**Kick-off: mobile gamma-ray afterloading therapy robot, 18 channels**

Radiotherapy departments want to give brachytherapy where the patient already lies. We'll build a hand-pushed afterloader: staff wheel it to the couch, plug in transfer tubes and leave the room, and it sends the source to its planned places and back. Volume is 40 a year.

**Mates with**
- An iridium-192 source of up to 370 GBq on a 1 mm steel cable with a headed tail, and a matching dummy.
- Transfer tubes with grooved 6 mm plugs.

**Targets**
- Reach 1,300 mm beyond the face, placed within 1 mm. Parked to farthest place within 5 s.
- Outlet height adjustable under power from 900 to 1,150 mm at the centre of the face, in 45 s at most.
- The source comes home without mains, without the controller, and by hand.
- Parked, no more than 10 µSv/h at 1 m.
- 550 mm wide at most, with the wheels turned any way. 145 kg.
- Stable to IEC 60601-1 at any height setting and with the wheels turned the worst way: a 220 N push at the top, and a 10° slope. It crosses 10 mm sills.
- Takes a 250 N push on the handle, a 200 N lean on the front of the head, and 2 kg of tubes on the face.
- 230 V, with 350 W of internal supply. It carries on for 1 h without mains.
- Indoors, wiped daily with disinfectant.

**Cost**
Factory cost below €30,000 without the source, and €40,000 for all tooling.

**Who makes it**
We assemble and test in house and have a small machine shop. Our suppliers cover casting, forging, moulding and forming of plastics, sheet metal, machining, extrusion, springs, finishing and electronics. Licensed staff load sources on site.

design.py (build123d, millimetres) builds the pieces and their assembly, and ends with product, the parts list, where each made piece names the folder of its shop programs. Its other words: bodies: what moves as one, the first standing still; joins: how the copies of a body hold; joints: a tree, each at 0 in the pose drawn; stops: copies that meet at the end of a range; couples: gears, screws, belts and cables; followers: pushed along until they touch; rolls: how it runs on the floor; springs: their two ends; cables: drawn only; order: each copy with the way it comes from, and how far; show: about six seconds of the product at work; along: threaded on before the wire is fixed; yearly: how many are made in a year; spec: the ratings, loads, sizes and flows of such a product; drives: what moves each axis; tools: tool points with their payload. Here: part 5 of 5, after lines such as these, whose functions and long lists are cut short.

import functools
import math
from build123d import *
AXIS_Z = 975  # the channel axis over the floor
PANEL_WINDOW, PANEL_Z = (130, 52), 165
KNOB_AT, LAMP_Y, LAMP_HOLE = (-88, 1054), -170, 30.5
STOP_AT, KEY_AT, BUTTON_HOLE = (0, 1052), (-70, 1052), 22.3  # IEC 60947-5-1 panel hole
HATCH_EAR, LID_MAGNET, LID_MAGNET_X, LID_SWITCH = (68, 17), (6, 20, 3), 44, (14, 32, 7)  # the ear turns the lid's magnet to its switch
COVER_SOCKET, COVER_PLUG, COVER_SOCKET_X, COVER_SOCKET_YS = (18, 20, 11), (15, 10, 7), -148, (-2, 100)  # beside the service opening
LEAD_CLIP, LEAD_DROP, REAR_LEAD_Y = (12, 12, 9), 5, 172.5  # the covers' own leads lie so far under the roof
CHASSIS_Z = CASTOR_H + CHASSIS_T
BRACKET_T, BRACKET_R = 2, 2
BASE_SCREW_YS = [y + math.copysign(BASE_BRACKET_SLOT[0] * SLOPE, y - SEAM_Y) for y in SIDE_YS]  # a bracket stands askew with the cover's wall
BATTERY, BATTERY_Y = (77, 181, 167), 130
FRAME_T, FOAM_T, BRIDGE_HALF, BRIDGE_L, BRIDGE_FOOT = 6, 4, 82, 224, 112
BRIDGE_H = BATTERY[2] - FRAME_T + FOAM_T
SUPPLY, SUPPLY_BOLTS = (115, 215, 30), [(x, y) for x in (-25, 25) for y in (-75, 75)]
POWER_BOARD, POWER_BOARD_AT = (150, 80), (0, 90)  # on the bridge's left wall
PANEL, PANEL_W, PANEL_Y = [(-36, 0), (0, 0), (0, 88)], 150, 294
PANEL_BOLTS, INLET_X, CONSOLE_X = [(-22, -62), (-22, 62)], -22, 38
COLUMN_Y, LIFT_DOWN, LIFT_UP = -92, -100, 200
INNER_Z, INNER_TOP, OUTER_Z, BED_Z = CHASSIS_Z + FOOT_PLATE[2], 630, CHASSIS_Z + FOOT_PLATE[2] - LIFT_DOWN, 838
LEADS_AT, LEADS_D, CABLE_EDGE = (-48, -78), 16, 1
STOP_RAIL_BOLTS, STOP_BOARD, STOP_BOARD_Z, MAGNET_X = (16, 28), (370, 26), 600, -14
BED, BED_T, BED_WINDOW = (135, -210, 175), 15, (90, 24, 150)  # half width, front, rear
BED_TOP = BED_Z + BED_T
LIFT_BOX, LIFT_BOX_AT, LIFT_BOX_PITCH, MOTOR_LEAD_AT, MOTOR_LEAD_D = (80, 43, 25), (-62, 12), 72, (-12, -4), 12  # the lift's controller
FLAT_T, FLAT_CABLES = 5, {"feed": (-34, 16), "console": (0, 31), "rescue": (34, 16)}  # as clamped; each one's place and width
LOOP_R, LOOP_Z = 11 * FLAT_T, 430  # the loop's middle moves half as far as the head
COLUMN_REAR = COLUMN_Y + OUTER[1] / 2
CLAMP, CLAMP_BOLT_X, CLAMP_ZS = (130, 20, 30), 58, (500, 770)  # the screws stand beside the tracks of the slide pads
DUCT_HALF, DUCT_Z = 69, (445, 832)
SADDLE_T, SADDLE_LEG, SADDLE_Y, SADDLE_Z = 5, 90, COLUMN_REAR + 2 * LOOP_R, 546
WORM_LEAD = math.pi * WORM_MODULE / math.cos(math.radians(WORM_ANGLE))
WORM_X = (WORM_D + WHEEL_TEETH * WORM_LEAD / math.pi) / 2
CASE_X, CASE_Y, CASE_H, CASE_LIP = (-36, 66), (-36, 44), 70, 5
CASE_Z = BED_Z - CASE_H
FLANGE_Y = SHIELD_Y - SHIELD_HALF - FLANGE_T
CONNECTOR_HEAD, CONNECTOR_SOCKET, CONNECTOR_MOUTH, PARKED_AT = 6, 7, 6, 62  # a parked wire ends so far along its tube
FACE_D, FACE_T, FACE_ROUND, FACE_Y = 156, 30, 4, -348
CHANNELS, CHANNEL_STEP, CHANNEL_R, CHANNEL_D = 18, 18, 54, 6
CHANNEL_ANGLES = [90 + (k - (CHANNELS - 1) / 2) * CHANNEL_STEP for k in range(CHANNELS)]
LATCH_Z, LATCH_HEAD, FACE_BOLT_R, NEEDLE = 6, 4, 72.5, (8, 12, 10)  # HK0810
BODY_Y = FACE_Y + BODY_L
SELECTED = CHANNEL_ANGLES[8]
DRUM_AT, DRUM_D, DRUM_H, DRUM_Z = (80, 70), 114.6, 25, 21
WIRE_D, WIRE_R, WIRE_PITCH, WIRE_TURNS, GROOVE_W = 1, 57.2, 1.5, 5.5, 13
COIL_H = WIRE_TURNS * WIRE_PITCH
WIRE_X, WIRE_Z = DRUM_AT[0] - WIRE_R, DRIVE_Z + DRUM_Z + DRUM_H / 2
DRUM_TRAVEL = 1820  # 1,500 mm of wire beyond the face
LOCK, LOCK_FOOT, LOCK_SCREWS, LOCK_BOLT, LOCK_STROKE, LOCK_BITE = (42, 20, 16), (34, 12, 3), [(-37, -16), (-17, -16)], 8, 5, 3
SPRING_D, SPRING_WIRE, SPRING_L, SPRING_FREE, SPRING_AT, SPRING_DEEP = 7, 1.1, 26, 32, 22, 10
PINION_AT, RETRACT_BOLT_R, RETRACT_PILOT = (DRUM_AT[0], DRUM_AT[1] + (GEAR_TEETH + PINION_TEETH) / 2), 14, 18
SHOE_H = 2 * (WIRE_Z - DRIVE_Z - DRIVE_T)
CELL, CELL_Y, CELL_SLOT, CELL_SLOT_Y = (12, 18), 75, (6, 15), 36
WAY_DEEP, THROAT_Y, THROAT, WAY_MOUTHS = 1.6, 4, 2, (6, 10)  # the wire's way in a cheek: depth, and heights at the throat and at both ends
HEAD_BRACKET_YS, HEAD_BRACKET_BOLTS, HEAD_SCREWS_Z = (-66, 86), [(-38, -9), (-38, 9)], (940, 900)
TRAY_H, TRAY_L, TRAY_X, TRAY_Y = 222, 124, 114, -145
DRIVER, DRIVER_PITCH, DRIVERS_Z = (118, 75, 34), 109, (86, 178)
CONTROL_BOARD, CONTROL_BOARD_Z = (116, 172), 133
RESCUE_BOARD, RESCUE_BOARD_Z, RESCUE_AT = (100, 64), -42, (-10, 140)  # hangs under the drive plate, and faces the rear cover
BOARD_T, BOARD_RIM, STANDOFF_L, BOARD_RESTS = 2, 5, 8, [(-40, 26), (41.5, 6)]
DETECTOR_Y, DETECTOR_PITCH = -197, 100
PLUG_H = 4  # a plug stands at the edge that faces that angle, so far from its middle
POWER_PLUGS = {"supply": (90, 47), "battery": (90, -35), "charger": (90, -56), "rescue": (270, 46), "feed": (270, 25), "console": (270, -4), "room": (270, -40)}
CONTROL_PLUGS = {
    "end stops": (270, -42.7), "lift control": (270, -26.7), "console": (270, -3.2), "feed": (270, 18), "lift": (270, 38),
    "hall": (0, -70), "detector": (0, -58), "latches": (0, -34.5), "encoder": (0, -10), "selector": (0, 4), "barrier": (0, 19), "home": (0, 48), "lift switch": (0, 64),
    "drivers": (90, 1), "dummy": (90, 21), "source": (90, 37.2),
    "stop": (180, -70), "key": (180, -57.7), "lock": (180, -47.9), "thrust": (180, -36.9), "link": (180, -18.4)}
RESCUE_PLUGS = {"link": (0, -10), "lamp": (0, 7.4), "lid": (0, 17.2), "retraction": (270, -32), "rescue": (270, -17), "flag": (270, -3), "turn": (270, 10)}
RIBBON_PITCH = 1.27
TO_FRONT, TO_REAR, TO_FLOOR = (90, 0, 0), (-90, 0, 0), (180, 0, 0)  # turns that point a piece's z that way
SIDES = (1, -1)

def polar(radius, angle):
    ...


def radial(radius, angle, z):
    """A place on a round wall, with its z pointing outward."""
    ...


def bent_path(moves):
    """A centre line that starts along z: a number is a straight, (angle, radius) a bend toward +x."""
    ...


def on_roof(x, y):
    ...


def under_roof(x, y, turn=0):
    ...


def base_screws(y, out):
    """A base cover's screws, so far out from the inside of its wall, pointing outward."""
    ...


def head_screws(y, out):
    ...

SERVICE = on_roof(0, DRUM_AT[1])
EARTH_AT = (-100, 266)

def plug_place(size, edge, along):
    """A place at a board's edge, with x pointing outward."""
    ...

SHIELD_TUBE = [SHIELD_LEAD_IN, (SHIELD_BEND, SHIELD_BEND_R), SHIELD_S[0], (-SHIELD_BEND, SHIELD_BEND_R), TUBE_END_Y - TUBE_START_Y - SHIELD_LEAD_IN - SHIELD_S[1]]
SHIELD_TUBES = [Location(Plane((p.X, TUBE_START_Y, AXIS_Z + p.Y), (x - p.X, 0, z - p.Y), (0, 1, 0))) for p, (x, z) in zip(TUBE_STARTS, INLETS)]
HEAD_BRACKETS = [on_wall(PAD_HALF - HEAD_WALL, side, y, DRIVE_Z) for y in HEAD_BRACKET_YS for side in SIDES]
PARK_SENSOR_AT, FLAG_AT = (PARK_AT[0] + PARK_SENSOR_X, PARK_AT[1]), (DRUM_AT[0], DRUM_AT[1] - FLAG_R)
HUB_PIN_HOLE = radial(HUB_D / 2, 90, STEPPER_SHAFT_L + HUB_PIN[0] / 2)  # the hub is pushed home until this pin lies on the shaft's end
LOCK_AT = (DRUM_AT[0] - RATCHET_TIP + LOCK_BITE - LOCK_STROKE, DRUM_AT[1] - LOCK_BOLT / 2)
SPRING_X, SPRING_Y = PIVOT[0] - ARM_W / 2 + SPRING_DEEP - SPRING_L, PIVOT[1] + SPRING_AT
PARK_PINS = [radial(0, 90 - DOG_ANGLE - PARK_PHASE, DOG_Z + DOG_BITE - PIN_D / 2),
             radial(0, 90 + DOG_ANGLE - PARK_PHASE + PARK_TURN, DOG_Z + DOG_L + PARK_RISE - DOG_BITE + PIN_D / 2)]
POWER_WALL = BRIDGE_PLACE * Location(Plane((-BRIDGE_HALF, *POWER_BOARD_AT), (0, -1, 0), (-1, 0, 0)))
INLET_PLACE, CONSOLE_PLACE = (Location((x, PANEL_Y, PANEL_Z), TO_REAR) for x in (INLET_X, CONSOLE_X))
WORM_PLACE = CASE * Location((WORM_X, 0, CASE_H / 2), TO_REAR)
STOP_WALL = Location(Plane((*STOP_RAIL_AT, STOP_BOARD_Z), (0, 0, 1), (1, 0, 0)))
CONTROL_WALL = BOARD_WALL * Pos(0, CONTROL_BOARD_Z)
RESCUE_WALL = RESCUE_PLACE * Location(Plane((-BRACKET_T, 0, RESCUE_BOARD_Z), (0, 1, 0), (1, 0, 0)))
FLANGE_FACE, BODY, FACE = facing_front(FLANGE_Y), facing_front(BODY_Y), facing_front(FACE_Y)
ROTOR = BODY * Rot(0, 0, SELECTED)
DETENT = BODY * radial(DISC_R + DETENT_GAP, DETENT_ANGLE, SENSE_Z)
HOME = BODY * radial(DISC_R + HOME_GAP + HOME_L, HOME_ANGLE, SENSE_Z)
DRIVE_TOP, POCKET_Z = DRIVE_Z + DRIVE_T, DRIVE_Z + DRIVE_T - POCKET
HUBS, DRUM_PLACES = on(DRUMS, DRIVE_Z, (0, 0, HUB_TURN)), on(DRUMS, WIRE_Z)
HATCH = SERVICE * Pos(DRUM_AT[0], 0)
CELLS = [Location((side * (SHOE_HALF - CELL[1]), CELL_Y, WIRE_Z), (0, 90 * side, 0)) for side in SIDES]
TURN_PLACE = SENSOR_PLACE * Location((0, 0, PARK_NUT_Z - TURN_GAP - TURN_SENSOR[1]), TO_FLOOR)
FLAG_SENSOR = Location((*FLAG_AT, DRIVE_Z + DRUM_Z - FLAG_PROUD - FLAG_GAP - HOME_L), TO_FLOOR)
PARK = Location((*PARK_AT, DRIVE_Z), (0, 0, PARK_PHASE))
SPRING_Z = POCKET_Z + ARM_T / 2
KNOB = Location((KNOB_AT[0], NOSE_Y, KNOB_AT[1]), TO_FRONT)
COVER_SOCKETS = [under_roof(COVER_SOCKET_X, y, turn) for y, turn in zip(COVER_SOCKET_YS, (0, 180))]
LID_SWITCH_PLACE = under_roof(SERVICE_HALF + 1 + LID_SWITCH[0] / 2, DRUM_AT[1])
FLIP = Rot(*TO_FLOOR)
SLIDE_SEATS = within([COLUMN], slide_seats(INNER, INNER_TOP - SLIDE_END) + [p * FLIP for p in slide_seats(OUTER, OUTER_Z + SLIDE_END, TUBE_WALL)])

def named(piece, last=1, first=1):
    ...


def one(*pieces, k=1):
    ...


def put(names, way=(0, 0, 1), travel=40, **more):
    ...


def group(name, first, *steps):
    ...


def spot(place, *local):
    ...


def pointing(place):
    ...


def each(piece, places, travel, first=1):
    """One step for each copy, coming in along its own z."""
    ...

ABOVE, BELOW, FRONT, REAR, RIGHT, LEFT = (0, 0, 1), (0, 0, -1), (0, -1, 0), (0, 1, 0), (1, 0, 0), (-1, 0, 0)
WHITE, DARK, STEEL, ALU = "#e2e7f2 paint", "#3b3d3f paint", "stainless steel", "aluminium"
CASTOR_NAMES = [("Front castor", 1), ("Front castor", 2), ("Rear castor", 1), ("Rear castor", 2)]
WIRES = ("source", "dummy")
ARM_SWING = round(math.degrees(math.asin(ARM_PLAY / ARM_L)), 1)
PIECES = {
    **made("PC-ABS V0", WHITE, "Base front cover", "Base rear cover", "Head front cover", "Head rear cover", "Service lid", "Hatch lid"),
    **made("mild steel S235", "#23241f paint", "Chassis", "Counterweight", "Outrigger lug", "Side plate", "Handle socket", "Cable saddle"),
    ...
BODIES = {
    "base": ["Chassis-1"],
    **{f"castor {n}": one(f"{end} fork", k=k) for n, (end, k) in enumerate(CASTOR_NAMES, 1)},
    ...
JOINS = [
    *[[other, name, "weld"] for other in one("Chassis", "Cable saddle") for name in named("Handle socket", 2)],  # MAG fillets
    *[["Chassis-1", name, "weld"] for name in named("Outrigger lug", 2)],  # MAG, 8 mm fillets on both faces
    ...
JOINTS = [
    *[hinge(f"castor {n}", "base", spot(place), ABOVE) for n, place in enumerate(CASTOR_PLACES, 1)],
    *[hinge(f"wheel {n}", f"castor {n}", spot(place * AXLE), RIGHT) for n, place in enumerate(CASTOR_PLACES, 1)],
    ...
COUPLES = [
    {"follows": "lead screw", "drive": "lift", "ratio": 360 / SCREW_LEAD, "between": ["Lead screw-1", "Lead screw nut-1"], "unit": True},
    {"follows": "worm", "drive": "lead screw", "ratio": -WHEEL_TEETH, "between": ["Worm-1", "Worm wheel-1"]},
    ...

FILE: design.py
# Rails
#   230 V mains, 2 A: cord, fused and switched inlet, three cores to the supply; earth to the chassis stud.
#   +24 V, 12 A: supply (27.6 V, 11.5 A) or two batteries (24 V, 18 Ah), each through its fuse and diodes on the power board.
#     The supply's second output charges the batteries with 1.5 A, "charger". Before each run the controller reads their voltage under a test load;
#     without mains, with the source parked and the key off, it cuts them off until the mains is back.
#   Three flat lift cables, 5.3 thick, go up the column: "feed" and "rescue", each 4 x 1.5 mm2 with two cores a pole, and "console", 10 x 0.34 mm2, screened.
#   Feed, 10 A: from its own fuse on the power board to the control board.
#   Rescue rail, 5 A: always live, from its own fuse on the power board to the rescue board, where motor (2 A), lamp, park sensors and lid switch have a fuse each.
#   Each of these branches of "feed" has a fuse of its own on the control board, as has the sensors' 5 V:
#   +5 V, 1 A: converter.      Safety loop, 0.2 A: key switch, both contacts of the stop button, and two channels through the room.
#     Each channel runs through its own contact of the console's stop button and of the door, on pairs of their own in the 12-pole socket. The first switches
#     plus and the second minus, so that a crushed cable blows the loop's fuse; the controller reads both, and allows no start after they have differed.
#   Drive rail, 5 A: two force-guided relays in series, one on each channel, and a soft start. Key, either stop button, door or watchdog drop them and clear
#     a latch, which only a new start sets, and only with both relays read back at rest, the source parked and the lids shut, or the key at "service".
#   Lift rail, 10 A: a 16 A relay, which key switch and stop button drop; the head moves with the door open and stands still during a treatment.
# Users, each with its cable to the control board's plug of that name
#   Lift motor (8 A, held to 14 A at the start) and brake (0.3 A): the lift controller, "lift". The hold-to-run knob, "lift switch", and the reed switches,
#     "end stops", reach its inputs by copper alone, "lift control". Hall encoder: "hall".
#   Drum motors (6 A a phase) and encoders: a closed-loop driver each, fed from "drivers" (3 A) and stepped from "source" and "dummy".
#     A load cell at each wire, "thrust", ends the run at 6 N of push, a third of what the belt holds down.
#   Selector motor (1 A): A4988 module on the drive rail, "selector"; its encoder: "encoder"; home switch: "home".
#   Source lock (0.2 A): drawn from the drive rail, "lock", so never without the key.
#   Inputs: "barrier", "detector", "latches" (two cores from each), "key", "stop". RS-232, both channels, mains watch and the batteries' lines: "console".
# Users of the rescue board, which needs neither controller nor 5 V; "link" brings it latch and channels, and reports its sensors and the motor's circuit
#   Retraction motor and clutch (1.5 A), "retraction": they run until both park sensors, "flag" and "turn", are on, unless the latch is set and both channels shut.
#   Lid switch, "lid": with hatch lid, service lid or rear cover off, a relay cuts motor and clutch, so that the drum stays still and the crank turns it freely.
#     For a change of source the service lid stays off, and the stepper runs the wire out and in with the key at "service" and the room empty.
#   Lamp, "lamp", from its own fuse and transistors: red with the source out, green with it parked; dark means no power or a fault, never safe.
# The leads of each head cover end at one plug under the roof, beside the service opening.

def lead(d, *corners, body="head", finish="black rubber"):
    """A cable along corners, each bent at a little over three diameters."""
    points = [Vector(c) for c in corners]
    ways = [(b - a).normalized() for a, b in zip(points, points[1:])]
    stations = [(points[0], ways[0])]
    for corner, a, b in zip(points[1:], ways, ways[1:]):
        run = 3.3 * d * math.tan(math.radians(a.get_angle(b) / 2))
        stations += [(corner - a * run, a), (corner + b * run, b)]
    return {"d": d, "finish": finish, "through": [[body, list(p), list(way)] for p, way in [*stations, (points[-1], ways[-1])]]}


def spliced(first, second):
    return {**first, "through": first["through"] + second["through"]}


def plug(board, size, edge, along, out):
    """The mouth of a plug at a board's edge, and a point so far in front of it."""
    mouth = board * Pos(0, 0, STANDOFF_L + BOARD_T + PLUG_H) * plug_place(size, edge, along)
    return spot(mouth), spot(mouth, out, 0, 0)


def power_plug(name, out):
    return plug(POWER_WALL, POWER_BOARD, *POWER_PLUGS[name], out)


def control_plug(name, out):
    return plug(CONTROL_WALL, CONTROL_BOARD, *CONTROL_PLUGS[name], out)


def rescue_plug(name, out):
    return plug(RESCUE_WALL, RESCUE_BOARD, *RESCUE_PLUGS[name], out)


def cover_plug(k, x, out):
    """Where a lead leaves a cover's plug or, with out negative, its socket, and a point so far from there."""
    end = COVER_PLUG[1] if out > 0 else -COVER_SOCKET[1]
    return spot(COVER_SOCKETS[k], x, end, -LEAD_DROP), spot(COVER_SOCKETS[k], x, end + out, -LEAD_DROP)


def along_roof(x, y):
    return spot(under_roof(x, y), 0, 0, -LEAD_DROP)


def steps(start, *moves):
    """Corners that follow one another: each move names the coordinates that change."""
    corners = list(start)
    for move in moves:
        corners.append([move.get(axis, old) for axis, old in zip("xyz", corners[-1])])
    return corners


def lift_cable(name, riser, *moves, end):
    """From the power board up to the saddle, round the loop, up the duct and through the bed's window; beyond the clamps its cores run on in a sleeve."""
    x, over = FLAT_CABLES[name][0], SADDLE_Z + CLAMP[1] / 2 + 3.5 * FLAT_T
    fixed = steps(power_plug(name, 28), dict(x=riser[0], y=riser[1]), dict(z=400), dict(x=x, z=480), dict(z=over), dict(y=SADDLE_Y + FLAT_T / 2), dict(z=LOOP_Z))
    moving = steps([(x, COLUMN_REAR + FLAT_T / 2, LOOP_Z)], dict(z=CLAMP_ZS[1] + CLAMP[1]), dict(y=BED_WINDOW[1] + 7, z=DUCT_Z[1] - 8), dict(y=BED_WINDOW[1] + 14, z=BED_Z), *moves)
    return spliced(lead(FLAT_T, *fixed, body="base"), lead(FLAT_T, *moving, *end[::-1]))


def wire_way(k):
    """A wire from its drum, the source's from the top turn and the dummy's from the bottom one, through the cheek, to its parking place in the middle of the shield."""
    path, side = SHIELD_TUBES[k] * bent_path(SHIELD_TUBE), SIDES[k]
    way = lead(WIRE_D, (side * WIRE_X, DRUM_AT[1], WIRE_Z + side * COIL_H / 2), (side * WIRE_X, THROAT_Y, WIRE_Z), path @ 1, finish=STEEL)
    parts = [1 - n / 8 * (1 - PARKED_AT / path.length) for n in range(1, 9)]
    return spliced(way, {"through": [["head", list(path @ t), list(-(path % t))] for t in parts]})


def latch_lead(k):
    """From a latch round the selector's body to the left, and back to its own pin of the plug."""
    start, (edge, along) = CHANNEL_ANGLES[k], CONTROL_PLUGS["latches"]
    count = round(((LOOM_ANGLE - start + 180) % 360 - 180) / CHANNEL_STEP)
    loom = [spot(FACE * radial(LOOM_R, start + math.copysign(n * CHANNEL_STEP, count), LOOM_Z - k * LOOM_D)) for n in range(abs(count) + 1)]
    pin = steps(plug(CONTROL_WALL, CONTROL_BOARD, edge, along + (k - (CHANNELS - 1) / 2) * RIBBON_PITCH, 22), dict(x=-LOOM_R, y=-262))
    return lead(LOOM_D, spot(LATCH_TIPS[k]), spot(FACE * radial(LOOM_R, start, LATCH_Z)), *loom, *pin[::-1])


POSTS = [(x, BATTERY_Y - 4 + BATTERY[1] / 2, CHASSIS_Z + BATTERY[2] - 12) for x in (-67, -10, 10, 67)]
TERMINAL_Y, TERMINAL_Z, INLET_BACK = BATTERY_Y + SUPPLY[1] / 2 - 15, CHASSIS_Z + FRAME_T + BRIDGE_H + SUPPLY[2] - 6, PANEL_Y - 30
DRIVER_X, DRIVER_ZS = TRAY_X + BRACKET_T + DRIVER[2] - 12, [BED_TOP + z + DRIVER[1] / 2 - 5 for z in DRIVERS_Z]
LATCH_TIPS = [FACE * radial(FACE_D / 2 + LATCH_HEAD, a, LATCH_Z) for a in CHANNEL_ANGLES]
LOOM_D, LOOM_R, LOOM_Z, LOOM_ANGLE = 1.6, 92, -10, 189
LIFT_IN, LIFT_OUT, LIFT_TERMINAL_Z = LIFT_BOX_AT[0] - LIFT_BOX[0] / 2 + 10, LIFT_BOX_AT[0] + LIFT_BOX[0] / 2 - 10, BED_TOP + 18
WRAP = (-70, 520, 9)  # mains cord and console line run on in one wrap

CABLES = [
    lead(7, *steps([spot(INLET_PLACE, -10, 0, 43)], dict(y=375), dict(y=440, z=9)), WRAP, body="base"),
    lead(7, *steps([spot(CONSOLE_PLACE, 0, 0, 46)], dict(y=375), dict(x=10, y=450, z=9)), WRAP, body="base"),
    lead(16, WRAP, (-283, 560, 9), (-410, 598, 9), (-810, 493, 9), (-1130, 560, 9), (-1500, 500, 9), body="base"),
    *[lead(2.5, *steps([(INLET_X + dx, INLET_BACK, PANEL_Z)], dict(y=254), dict(x=30 + dx, z=TERMINAL_Z), dict(y=TERMINAL_Y)), body="base", finish=f"{colour} plastic")
      for dx, colour in ((12, "brown"), (0, "blue"), (-12, "green"))],
    lead(3, *steps([(INLET_X - 18, INLET_BACK, PANEL_Z)], dict(y=250), dict(x=-150, z=140), dict(y=EARTH_AT[1], z=CHASSIS_Z + 2), dict(x=EARTH_AT[0] - 18)), body="base", finish="green plastic"),
    lead(7, *steps(power_plug("supply", 70), dict(y=270, z=TERMINAL_Z), dict(x=-30), dict(y=TERMINAL_Y)), body="base"),
    lead(4, *steps(power_plug("charger", 60), dict(x=-108, y=110), dict(y=256), dict(x=-44, z=TERMINAL_Z), dict(y=TERMINAL_Y)), body="base"),
    lead(3.5, *steps([POSTS[0]], dict(y=252), dict(x=-110), dict(y=125)), *power_plug("battery", 19)[::-1], body="base", finish="red plastic"),
    lead(3.5, *steps([POSTS[3]], dict(y=238, z=260), dict(x=-50), dict(x=-70, y=257), dict(x=-115), dict(y=125)), *power_plug("battery", 14)[::-1], body="base"),
    lead(3, *steps([POSTS[1]], dict(y=230), dict(x=10), dict(y=POSTS[2][1])), body="base", finish="red plastic"),
    lead(6, *steps([spot(CONSOLE_PLACE, 0, 0, -18)], dict(y=250), dict(x=-120, z=140)), *power_plug("room", 28)[::-1], body="base"),
    lift_cable("feed", (-134, 166), dict(z=859), dict(x=-139), dict(y=-125), end=control_plug("feed", 30)),
    lift_cable("console", (-126, 172), dict(y=50, z=859), dict(x=-146), dict(y=-105), end=control_plug("console", 25)),
    lift_cable("rescue", (-142, 178), dict(z=862), dict(y=100), end=rescue_plug("rescue", 28)),

    *[lead(d, *steps(control_plug(name, 29), dict(x=x, y=-85), dict(y=LIFT_BOX_AT[1] + dy), dict(x=LIFT_IN))) for d, name, x, dy in ((6, "lift", -150, 12), (4, "lift control", -140, -12))],

    lead(6, *steps([(LIFT_OUT, MOTOR_LEAD_AT[1], LIFT_TERMINAL_Z)], dict(x=MOTOR_LEAD_AT[0]), dict(z=CASE_Z + CASE_H / 2), dict(x=WORM_X - 30, y=-26))),
    lead(3, *steps(control_plug("hall", 11), dict(x=-122, z=880), dict(y=-150), dict(x=-75, z=872), dict(x=LEADS_AT[0] + 3, y=LEADS_AT[1] + 2), dict(z=808), dict(x=WORM_X - 29.6, y=-62))),
    lead(3, *steps(control_plug("end stops", 12), dict(x=-124, y=-138, z=876), dict(x=-90), dict(x=LEADS_AT[0] - 3, y=LEADS_AT[1] + 2), dict(z=815)), *plug(STOP_WALL, STOP_BOARD, 0, 0, 18)[::-1]),
    lead(3, *steps(control_plug("detector", 13), dict(x=-90), dict(x=-75, y=DETECTOR_Y, z=868), dict(x=8 - DETECTOR_PITCH / 2))),
    lead(4, *steps(control_plug("selector", 23), dict(x=-21))),
    lead(3, *steps(control_plug("encoder", 13), dict(x=-90), dict(x=-60, y=BODY_Y + 38.5, z=AXIS_Z), dict(x=-16))),
    lead(3, *steps(control_plug("barrier", 13), dict(x=-90), dict(x=-60, y=FLANGE_Y - 3, z=AXIS_Z + 20), dict(x=-12))),
    lead(2.5, *steps(control_plug("home", 13), dict(x=-70), dict(x=20, y=-290, z=1068)), spot(HOME, 0, 0, 11), spot(HOME)),
    *[latch_lead(k) for k in range(CHANNELS)],
    # the covers' own leads, and those that meet them at the two plugs
    lead(3, *steps([spot(KNOB, 0, 0, -30)], dict(y=-235)), along_roof(COVER_SOCKET_X - 2, -185), cover_plug(0, -2, -10)[0]),
    lead(3, along_roof(-15, LAMP_Y), along_roof(COVER_SOCKET_X + 2, LAMP_Y), cover_plug(0, 2, -10)[0]),
    lead(3.5, *steps(cover_plug(1, -4, -20), dict(x=-115, y=155, z=KEY_AT[1]), dict(x=KEY_AT[0] - 15))),
    lead(3.5, *steps(cover_plug(1, 0, -40), dict(x=-110, z=1084), dict(x=STOP_AT[0]), dict(z=STOP_AT[1] + 19))),
    lead(2.5, spot(LID_SWITCH_PLACE, 0, LID_SWITCH[1] / 2, -LEAD_DROP), *[along_roof(x, REAR_LEAD_Y) for x in (-COVER_SOCKET_X, COVER_SOCKET_X - 4)], cover_plug(1, 4, -10)[0]),
    lead(3, *steps(control_plug("lift switch", 12), dict(z=1076), dict(x=-142, y=-180), dict(y=-60, z=1050), dict(x=-143, y=32), dict(z=1097)), cover_plug(0, 4, 10)[0]),
    lead(3, *steps(cover_plug(0, -4, 12), dict(y=58, z=1090), dict(x=-167, z=1060), dict(z=950), dict(x=-145), dict(y=128, z=932)), *rescue_plug("lamp", 22)[::-1]),
    *[lead(3.5, *steps(control_plug(name, 130), dict(x=COVER_SOCKET_X + dx, y=60, z=1088)), *cover_plug(1, -dx, 14)[::-1]) for name, dx in (("key", 5), ("stop", 0))],
    lead(2.5, *steps(cover_plug(1, 5, 12), dict(x=-162, z=1060), dict(y=112, z=1010), dict(z=942), dict(x=-130, y=132)), *rescue_plug("lid", 22)[::-1]),
    lead(5, *steps(control_plug("link", 30), dict(x=-167, y=-30), dict(z=930), dict(x=-140, y=10), dict(y=128, z=915)), *rescue_plug("link", 22)[::-1]),
    lead(5, *steps(rescue_plug("retraction", 21), dict(x=48, y=PINION_AT[1]), dict(x=PINION_AT[0] - 17.5))),
    lead(2.5, *steps(rescue_plug("flag", 18), dict(y=FLAG_AT[1]), dict(x=FLAG_AT[0])), spot(FLAG_SENSOR)),
    lead(2.5, *steps(rescue_plug("turn", 12), dict(y=100), dict(x=PARK_SENSOR_AT[0], y=PARK_SENSOR_AT[1])), spot(TURN_PLACE)),
    lead(3, *steps(control_plug("lock", 85), dict(x=0, z=1044), dict(y=LOCK_AT[1]), dict(z=DRIVE_TOP + SHOE_H + LOCK[2]))),
    *[lead(1.5, *steps(control_plug("thrust", 88 + side), dict(x=side), dict(y=CELL_SLOT_Y + 3), dict(z=WIRE_Z + 2), dict(y=CELL_Y - 8)), spot(cell)) for side, cell in zip(SIDES, CELLS)],
    *[lead(d, *steps(control_plug(name, 3.4 * d), dict(x=158), dict(z=DRIVER_ZS[0]), dict(x=DRIVER_X))) for d, name in ((4, "source"), (4.5, "drivers"))],
    *[lead(d, *steps(control_plug(name, 3.4 * d), dict(x=60, y=y), dict(x=DRIVER_X + 6), dict(z=DRIVER_ZS[1] - 5))) for d, name, y in ((4, "dummy", -124), (4.5, "drivers", -145))],
    *[lead(5, *steps([(DRIVER_X, y, DRIVER_ZS[0])], dict(x=156), dict(z=z), dict(y=DRUM_AT[1]), dict(x=DRUM_AT[0] + reach))) for y, z, reach in ((-160, 905, 43), (-172, 879, 29))],
    *[lead(5, *steps([(DRIVER_X, y, DRIVER_ZS[1])], dict(x=156), dict(y=0, z=over), dict(x=-160), dict(x=-164, y=down, z=1010), dict(z=z), dict(x=-DRUM_AT[0] - reach, y=end)))
      for y, over, down, z, reach, end in ((-160, 1073, 46, 905, 43, 50), (-172, 1079, 54, 879, 29, DRUM_AT[1]))],
    wire_way(0), wire_way(1),
]

ORDER = [
    {"put": ["Chassis-1"]}, put(named("Outrigger lug", 2), BELOW),
    put(named("Handle socket", 2)), put(["Cable saddle-1"]), *[put([f"Socket pin-{k}"], way, 35) for k, way in ((1, RIGHT), (2, LEFT))],
    put(["Counterweight-1"], BELOW), put(named("Counterweight screw", 4)),
    *[put(one(f"{end} head", f"{end} fork", f"{end} wheel", k=k), BELOW) for end, k in CASTOR_NAMES],
    put(named("Castor nut", 4)),
    *[group(f"outrigger {k}", one("Outrigger bolt, thread lock", k=k), put(one("Outrigger wheel", "Outrigger inner ring", k=k), way, 50), put(one("Outrigger spacer", k=k), way))
      for k, way in ((1, LEFT), (2, RIGHT))],
    put(["@outrigger 1"], RIGHT), put(["@outrigger 2"], LEFT),
    put(named("Side plate", 4)),
    *[group(f"base bracket {k}", [f"Base bracket-{k}"], put(named("Base bracket nut", 2 * k, 2 * k - 1), pointing(base_screws(BASE_SCREW_YS[k > 2], 0)[2 * (1 - k % 2)] * FLIP), 5)) for k in range(1, 5)],
    put([f"@base bracket {k}" for k in range(1, 5)]), put(named("Side plate washer", 8)), put(named("Side plate screw", 8)),

    group("gear case", ["Gear case-1"],
          put(one("Worm bearing outer ring", "Worm bearing inner ring"), REAR, 85),
          put(one("Screw bearing outer ring", "Screw bearing inner ring"), ABOVE, 75),
          put(["Lead screw-1"], BELOW, 75), {"put": ["Wheel key-1"], "path": [[4, 0, 0], [0, 0, 60]]}, put(["Worm wheel-1"], ABOVE, 60),
          # the bare worm is wound past the wheel, and pressed home against an anvil under its bearing's inner ring, with the wheel free to roll along
          put(["Worm-1"], REAR, 80, lead=WORM_LEAD, at=spot(WORM_PLACE))),
    group("bearing cap", ["Bearing cap-1"], put(one("Screw bearing outer ring", "Screw bearing inner ring", k=2), BELOW, 15)),
    group("end stop", ["End stop rail-1"], put(named("Board standoff", 8, 5), LEFT, 10), put(["End stop board-1"], RIGHT, 10), put(named("Board screw", 8, 5), RIGHT, 10)),
    group("bed", ["Bed plate-1"], put(["@end stop"], BELOW, 20), put(named("Bed screw, thread lock", 2), BELOW, 12)),
    group("lift drive", ["@gear case"],
          put(one("Lift motor", "Lift motor shaft"), REAR, 25), put(named("Lift motor screw", 4), REAR, 20),
          put(["Worm set screw-1"], RIGHT, 35), put(["Grease port screw-1"], RIGHT, 15),
          put(["@bearing cap"], ABOVE, 25), put(["Bearing nut, thread lock-1"], ABOVE, 15), put(["Bearing shim-1"], ABOVE, 15),
          put(["@bed"], ABOVE, 440), put(named("Gear case screw", 4))),
    group("outer tube", ["Outer tube-1"], *each("Pad shim", SLIDE_SEATS[8:], 6, 9), *each("Slide pad", SLIDE_SEATS[8:], 6, 9)),
    group("column", ["Inner tube-1"],
          *each("Pad shim", SLIDE_SEATS[:8], 6), *each("Slide pad", SLIDE_SEATS[:8], 6), put(["Nut plate-1"]), put(named("Inner tube screw", 4)), put(["End stop magnet-1"], ABOVE, 6),
          put(["Lead screw nut-1"]), put(named("Nut screw", 4)), put(["@outer tube"], BELOW, 720), put(["@lift drive"], ABOVE, 440), put(named("Outer tube screw", 4)),
          put(["Stop washer-1"], BELOW, 300), put(["Stop screw, thread lock-1"], BELOW, 300), put(["Foot plate-1"], BELOW), put(named("Inner tube screw", 8, 5), BELOW)),
    put(["@column"]), put(named("Foot screw", 4), ABOVE, 25),

    put(["Battery frame-1"], ABOVE, 20), put(["Battery-1"], ABOVE, 20), put(["Battery-2"], ABOVE, 20),
    group("bridge", ["Bridge half-1"], put(named("Board standoff", 4), RIGHT, 10), put(["Power supply-1"]), put(["Bridge half-2"], BELOW, 10), put(named("Supply screw", 4), BELOW, 10),
          put(named("Battery pad", 2), BELOW, 10), put(["Power board-1"], LEFT, 10), put(named("Board screw", 4), LEFT, 10)),
    put(["@bridge"], ABOVE, 170), put(named("Bridge screw", 4), ABOVE, 25),
    group("panel", ["Connector panel-1"], put(named("Inlet nut", 2), FRONT, 5), put(one("Mains inlet", "Mains plug"), REAR), put(named("Inlet screw", 2), REAR, 12),
          put(one("Console socket", "Console plug"), REAR), put(["Console socket nut-1"], FRONT, 20)),
    put(["@panel"]), put(["Earth tag-1"]), put(["Earth washer-1"]), put(named("Panel screw", 3), ABOVE, 15),
    put(named("Cable clamp", 3), REAR, 10), put(["Cable duct-1"], REAR, 35), put(named("Cable clamp screw", 6), REAR, 45),

    # all four brazes are made in the open, and each way is leak-tested and gauged with a 1.8 mm ball before the case is closed round it
    group("shield", ["Shield flange-1"],
          put(["Junction-1"], REAR, 50), put(["Shield tube-1"], REAR, 12), put(["Shield tube-2"], REAR, 12), put(named("Tube connector", 2), REAR, 12),
          put(["Shield half-1"], REAR, 210), put(["Shield half-2"], REAR, 130), put(["Shield cover-1"], REAR, 50), put(named("Shield leg", 2), BELOW),
          {"put": ["Lead fill-1"], "in_place": "poured"}, put(["Fill lid-1"], REAR, 10), put(named("Fill lid screw, thread lock", 3), REAR, 10),
          put(["Light barrier-1"], FRONT, 10), put(named("Light barrier screw", 2), FRONT, 12)),
    put(one("Radiation detector", "Lift controller")), put(named("Bed screw, thread lock", 4, 3) + named("Lift controller screw", 2), ABOVE, 12),
    put(["@shield"]), put(named("Shield screw", 4), BELOW, 25),
    group("stay", ["Tray stay-1"], put(named("Stay nut", 4), BELOW, 5)), put(["@stay"]), put(named("Stay screw", 2), FRONT, 10),
    group("rotor", ["Selector spindle-1"], put(["S tube-1"], spot(Rot(*TO_FRONT) * Rot(0, 0, SELECTED), 1, 0, 0), 20), put(["Selector disc-1"], FRONT, 25),
          put(["Lock stud-1"], FRONT, 10)),
    group("selector body", ["Selector body-1"], put(one("Selector motor", "Selector motor shaft", "Selector encoder"), REAR, 25), put(named("Selector motor screw", 4), FRONT, 110),
          put(["Rotor seat-1"], FRONT, 110), put(["Selector funnel-1"], REAR, 10)),
    put(named("Selector pillar", 4), FRONT, 10), put(["@selector body"], FRONT, 10), put(named("Selector body screw", 4), FRONT, 170),
    put(["@rotor"], FRONT, 160), put(["Spindle set screw-1"], pointing(ROTOR * radial(0, 180, 0)), 70),
    put(one("Detent plunger", "Detent ball"), pointing(DETENT), 25), put(["Home sensor-1"], pointing(HOME), 25), put(["Home sensor nut-1"], pointing(HOME), 10),
    group("face", ["Channel face-1"], put(["Needle bearing-17", "Face dowel-1"], REAR, 15), put(["Centre boss-1"], FRONT, 10), put(named("Boss screw", 3), REAR),
          *each("Tube latch", [FACE * radial(0, a, 0) for a in CHANNEL_ANGLES], 25)),
    put(["@face"], FRONT, 15), *[put([name], REAR, 20) for name in named("Face screw", 4)],

    group("source hub", ["Drum hub-1"], put(["Hub pin-1"], pointing(HUBS[0] * HUB_PIN_HOLE), 35), put(["Retraction gear-1"], BELOW, 20), put(named("Gear screw", 2), BELOW, 15)),
    group("dummy hub", ["Drum hub-2"], put(["Hub pin-2"], pointing(HUBS[1] * HUB_PIN_HOLE), 35)),
    # the works fits two inactive wires; on site the source goes in through the face, tail first, from its transport shield
    *[group(f"{wire} drum", [f"Drum-{k}"], *[put(["Park flag-1"], BELOW, 20)] * (k == 1), put([f"Tail anvil-{k}"], ABOVE, 25),
            {"put": [f"{wire.title()} wire-1"], "in_place": "wound"}, put([f"Tail screw-{k}"], ABOVE, 20)) for k, wire in enumerate(WIRES, 1)],
    *[group(f"roller {k}", [f"Belt roller-{k}"], put([f"Needle bearing-{2 * k - 1}"], BELOW, 15), put([f"Needle bearing-{2 * k}"], ABOVE, 15)) for k in range(1, 9)],
    *[group(f"arm {k}", [f"Tension arm-{k}"], put([f"Tension spring-{k}"], (LEFT, RIGHT)[k - 1], 15)) for k in (1, 2)],
    *[group(f"head bracket {k}", [f"Head bracket-{k}"], put(named("Head bracket nut", 2 * k, 2 * k - 1), pointing(HEAD_BRACKETS[k - 1] * Rot(0, -90, 0)), 5)) for k in range(1, 5)],
    group("shoe", ["Wire shoe-1"], *each("Thrust sensor", CELLS, 20), put(one("Source lock", "Lock bolt")), put(named("Lock screw", 2))),
    group("crank", ["Crank disc-1"], put(one("Crank foot", "Crank handle")), put(["Crank screw-1"], BELOW, 15)),
    group("turn sensor", ["Sensor bracket-1"], put(["Turn sensor nut-1"], ABOVE, 5), put(["Park turn sensor-1"], BELOW, 35), put(["Turn sensor nut-2"], BELOW, 20)),
    group("rescue board", ["Rescue bracket-1"], put(named("Board standoff", 16, 13), FRONT, 10), put(["Rescue board-1"], REAR, 10), put(named("Board screw", 16, 13), REAR, 10)),
    group("park nut", ["Park nut-1"], put(["Park dog-1"], ABOVE, 20), put(["Park buffer-1"], ABOVE, 15)),
    group("wire drives", ["Drive plate-1"],
          put(["Park bush-1"], ABOVE, 25), put(["Park spindle-1"], ABOVE, 75), put(["Park pin-2"], pointing(PARK * PARK_PINS[1]), 15),
          put(["@park nut"], BELOW, 30), put(["Park post-1"], BELOW, 60), put(["Park pin-1"], pointing(PARK * PARK_PINS[0]), 15),
          put(["@turn sensor"], BELOW), put(named("Sensor bracket screw", 2), BELOW, 12),
          *[put(one("Drum motor", "Drum motor shaft", "Drum encoder", k=k), BELOW) for k in (1, 2)], put(named("Drum motor screw", 8), BELOW, 25),
          put(one("Retraction motor", "Retraction motor shaft"), BELOW), put(named("Retraction motor screw", 4)), put(["Retraction pinion-1"]),
          put(["@source hub", "@dummy hub"]), put(named("Hub set screw", 2), pointing(HUBS[0] * radial(0, 180, 0)), 25),
          put(named("Hub dowel", 2)), put(["@source drum", "@dummy drum"]), put(one("Hand grip", "Ratchet wheel")), put(named("Drum screw", 2) + named("Ratchet screw", 2)),
          put(["Park sensor-1"], BELOW, 25), put(["Park sensor nut-1"], BELOW, 10), put(["@rescue board"], BELOW), put(named("Rescue bracket screw", 2), BELOW, 12),
          put(named("Roller carrier", 2)), put(named("Carrier washer", 2)), put(named("Carrier screw", 2)),
          put(["@arm 1", "@arm 2"]), put(named("Arm pivot", 2)), put(named("Roller washer", 8)), put([f"@roller {k}" for k in range(1, 9)]), put(named("Roller stud", 8)),
          {"put": named("Pressure belt", 2), "in_place": "wound"}, put(named("Shoe dowel", 2)), put(["@shoe"]), put(named("Guide cheek", 2), FRONT, 60), put(named("Shoe screw", 6)),
          put(named("Crank pillar", 2)), put(["@crank"]), put(named("Crank disc screw", 2), ABOVE, 60),
          put([f"@head bracket {k}" for k in range(1, 5)], BELOW), put(named("Head bracket screw, thread lock", 8), BELOW, 12)),
    put(named("Drive pillar", 4), ABOVE, 10), put(named("Pillar screw", 4), BELOW),
    put(["@wire drives"], ABOVE, 220), put(named("Drive plate screw", 4)),

    group("driver tray", ["Tray-1"], put(named("Tray nut", 2), ABOVE, 5), put(named("Tray nut", 8, 5), LEFT, 5), put(named("Stepper driver", 2), RIGHT, 10), put(named("Driver screw", 4), RIGHT, 12)),
    group("board tray", ["Tray-2"], put(named("Tray nut", 4, 3), ABOVE, 5), put(named("Board standoff", 12, 9), RIGHT, 10), put(named("Board rest", 2), LEFT, 10),
          put(["Control board-1"], LEFT, 10), put(named("Board screw", 12, 9), LEFT, 10)),
    put(["@driver tray", "@board tray"]), put(named("Tray screw", 4), BELOW, 25), put(named("Stay screw", 6, 3), ABOVE, 10),

    group("head front", ["Head front cover-1"], put(["Lift switch-1"], FRONT), put(["Lift switch nut-1"], REAR), put(["Status lamp-1"], pointing(on_roof(0, LAMP_Y))),
          put(["Status lamp nut-1"], pointing(on_roof(0, LAMP_Y) * FLIP), 20), put(one("Cover socket", "Cover plug"), BELOW, 10), put(named("Lead clip", 2), BELOW, 10)),
    group("head rear", ["Head rear cover-1"], put(one("Emergency stop button", "Emergency stop head", "Key switch"), REAR), put(named("Button nut", 2), FRONT, 25),
          put(one("Emergency stop contacts", "Key switch contacts"), FRONT, 15), put(named("Lid insert", 4), pointing(SERVICE), 5),
          put(one("Cover socket", "Cover plug", k=2), BELOW, 10), put(["Lid switch-1", *named("Lead clip", 4, 3)], BELOW, 10)),
    group("hatch lid", ["Hatch lid-1"], put(["Lid magnet-1"], pointing(HATCH * FLIP), 5)),
    put(["@head front"], FRONT, 410), put(["@head rear"], REAR, 180),  # their two plugs are then pushed home through the service opening
    *each("Head cover screw", [p for y in HEAD_BRACKET_YS for p in head_screws(y, 0)], 12),
    put(["Service lid-1"], pointing(SERVICE), 12), put(named("Lid screw", 4), pointing(SERVICE), 12), put(["@hatch lid"], pointing(SERVICE), 12),
    put(["Base front cover-1"], FRONT, 340), put(["Base rear cover-1"], REAR, 350),
    *each("Base cover screw", [p for y in BASE_SCREW_YS for p in base_screws(y, 0)], 12),
    *[group(f"handle leg {k}", [f"Handle tube-{k}"], put([f"Handle plug-{k}"], BELOW, 25)) for k in (1, 2)],
    group("handle", ["Cross bar-1"], put(["@handle leg 1", "@handle leg 2"], ABOVE, 180), put(["Handle grip-1"], ABOVE, 25), put(named("Cross bar screw", 2), FRONT, 10)),
    put(["@handle"], ABOVE, 130), put(named("Handle screw", 2), REAR, 90),
]

product = {
    "name": "Mobile gamma-ray afterloading therapy robot",
    "yearly": 40,
    "pieces": PIECES,
    "bodies": BODIES,
    "joins": JOINS,
    "joints": JOINTS,
    "couples": COUPLES,
    "stops": [{"joint": "lift", "at": LIFT_UP, "between": ["Stop washer-1", "Lead screw nut-1"]}, {"joint": "lift", "at": LIFT_DOWN, "between": ["Outer tube-1", "Foot plate-1"]},
              {"joint": "source drum", "at": 0, "between": ["Park pin-1", "Park dog-1"]},
              *[{"joint": "source lock", "at": at, "between": one("Lock bolt", "Source lock")} for at in (0, LOCK_STROKE)],
              *[{"joint": "crank handle", "at": at, "between": one("Crank handle", "Crank foot")} for at in (0, 90)],
              *[{"joint": f"{wire} tensioner", "at": at, "between": between} for n, wire in enumerate(WIRES)
                for at, between in ((0, [f"Belt roller-{4 * n + 2}", f"Pressure belt-{n + 1}"]), (ARM_SWING, [f"Tension arm-{n + 1}", "Drive plate-1"]))]],
    "followers": [{"joint": "detent", "between": ["Detent ball-1", "Selector disc-1"], "toward": -1}],
    "springs": [{"copy": f"Tension spring-{n + 1}", "from": ["head", [side * SPRING_X, SPRING_Y, SPRING_Z]], "to": [f"{wire} tensioner", [side * (SPRING_X + SPRING_L), SPRING_Y, SPRING_Z]]}
                for n, (wire, side) in enumerate(zip(WIRES, SIDES))],
    "rolls": {"along": list(FRONT), "wheels": [[f"wheel {n}", f"{end} wheel-{k}"] for n, (end, k) in enumerate(CASTOR_NAMES, 1)]},  # pushed by hand
    "drives": [
        {"joint": "lift", "by": ["Lift motor-1", "Lift motor shaft-1"], "rated": 2000, "peak": 3500, "speed": 7.6, "brake": True},
        {"joint": "selector", "by": ["Selector motor-1", "Selector motor shaft-1"], "rated": 0.15, "peak": 0.26, "speed": 180},
        *[{"joint": f"{wire} drum", "by": one("Drum motor", "Drum motor shaft", k=k), "rated": 3.2, "peak": 4.5, "speed": 550} for k, wire in enumerate(WIRES, 1)],
        {"joint": "source lock", "by": one("Source lock", "Lock bolt"), "rated": 3, "peak": 5, "speed": 100},
    ],
    "tools": [{"on": "Channel face-1", "at": spot(FACE, *polar(CHANNEL_R, SELECTED), FACE_T), "payload_kg": 2}],  # the transfer tubes hang here
    "cables": CABLES,
    "order": ORDER,
    "show": [
        {"move": {"roll": 200}, "seconds": 0.9},
        {"move": {"lift": LIFT_UP}, "seconds": 1},
        {"move": {"lift": -60}, "seconds": 1.1},
        {"move": {"selector": CHANNEL_ANGLES[0] - SELECTED}, "seconds": 0.7},
        {"move": {"dummy drum": DRUM_TRAVEL}, "seconds": 0.6},
        {"move": {"dummy drum": 0}, "seconds": 0.6},
        {"move": {"source lock": LOCK_STROKE}, "seconds": 0.2},
        {"move": {"source drum": DRUM_TRAVEL}, "seconds": 0.6},
        {"move": {"source drum": 0}, "seconds": 0.6},
        {"move": {"source lock": 0}, "seconds": 0.2},
        {"move": {"selector": 0}, "seconds": 0.5},
        {"move": {"lift": 0}, "seconds": 0.5},
    ],
    "spec": {"grams": 145000,
             "size": [545, None, 1122], "volts": 230, "watts": 350, "run_hours": 1,
             "loads": [{"on": "Handle grip-1", "newtons": 250, "way": list(FRONT)}, {"on": "Head front cover-1", "newtons": 200, "way": list(BELOW)}]},
}
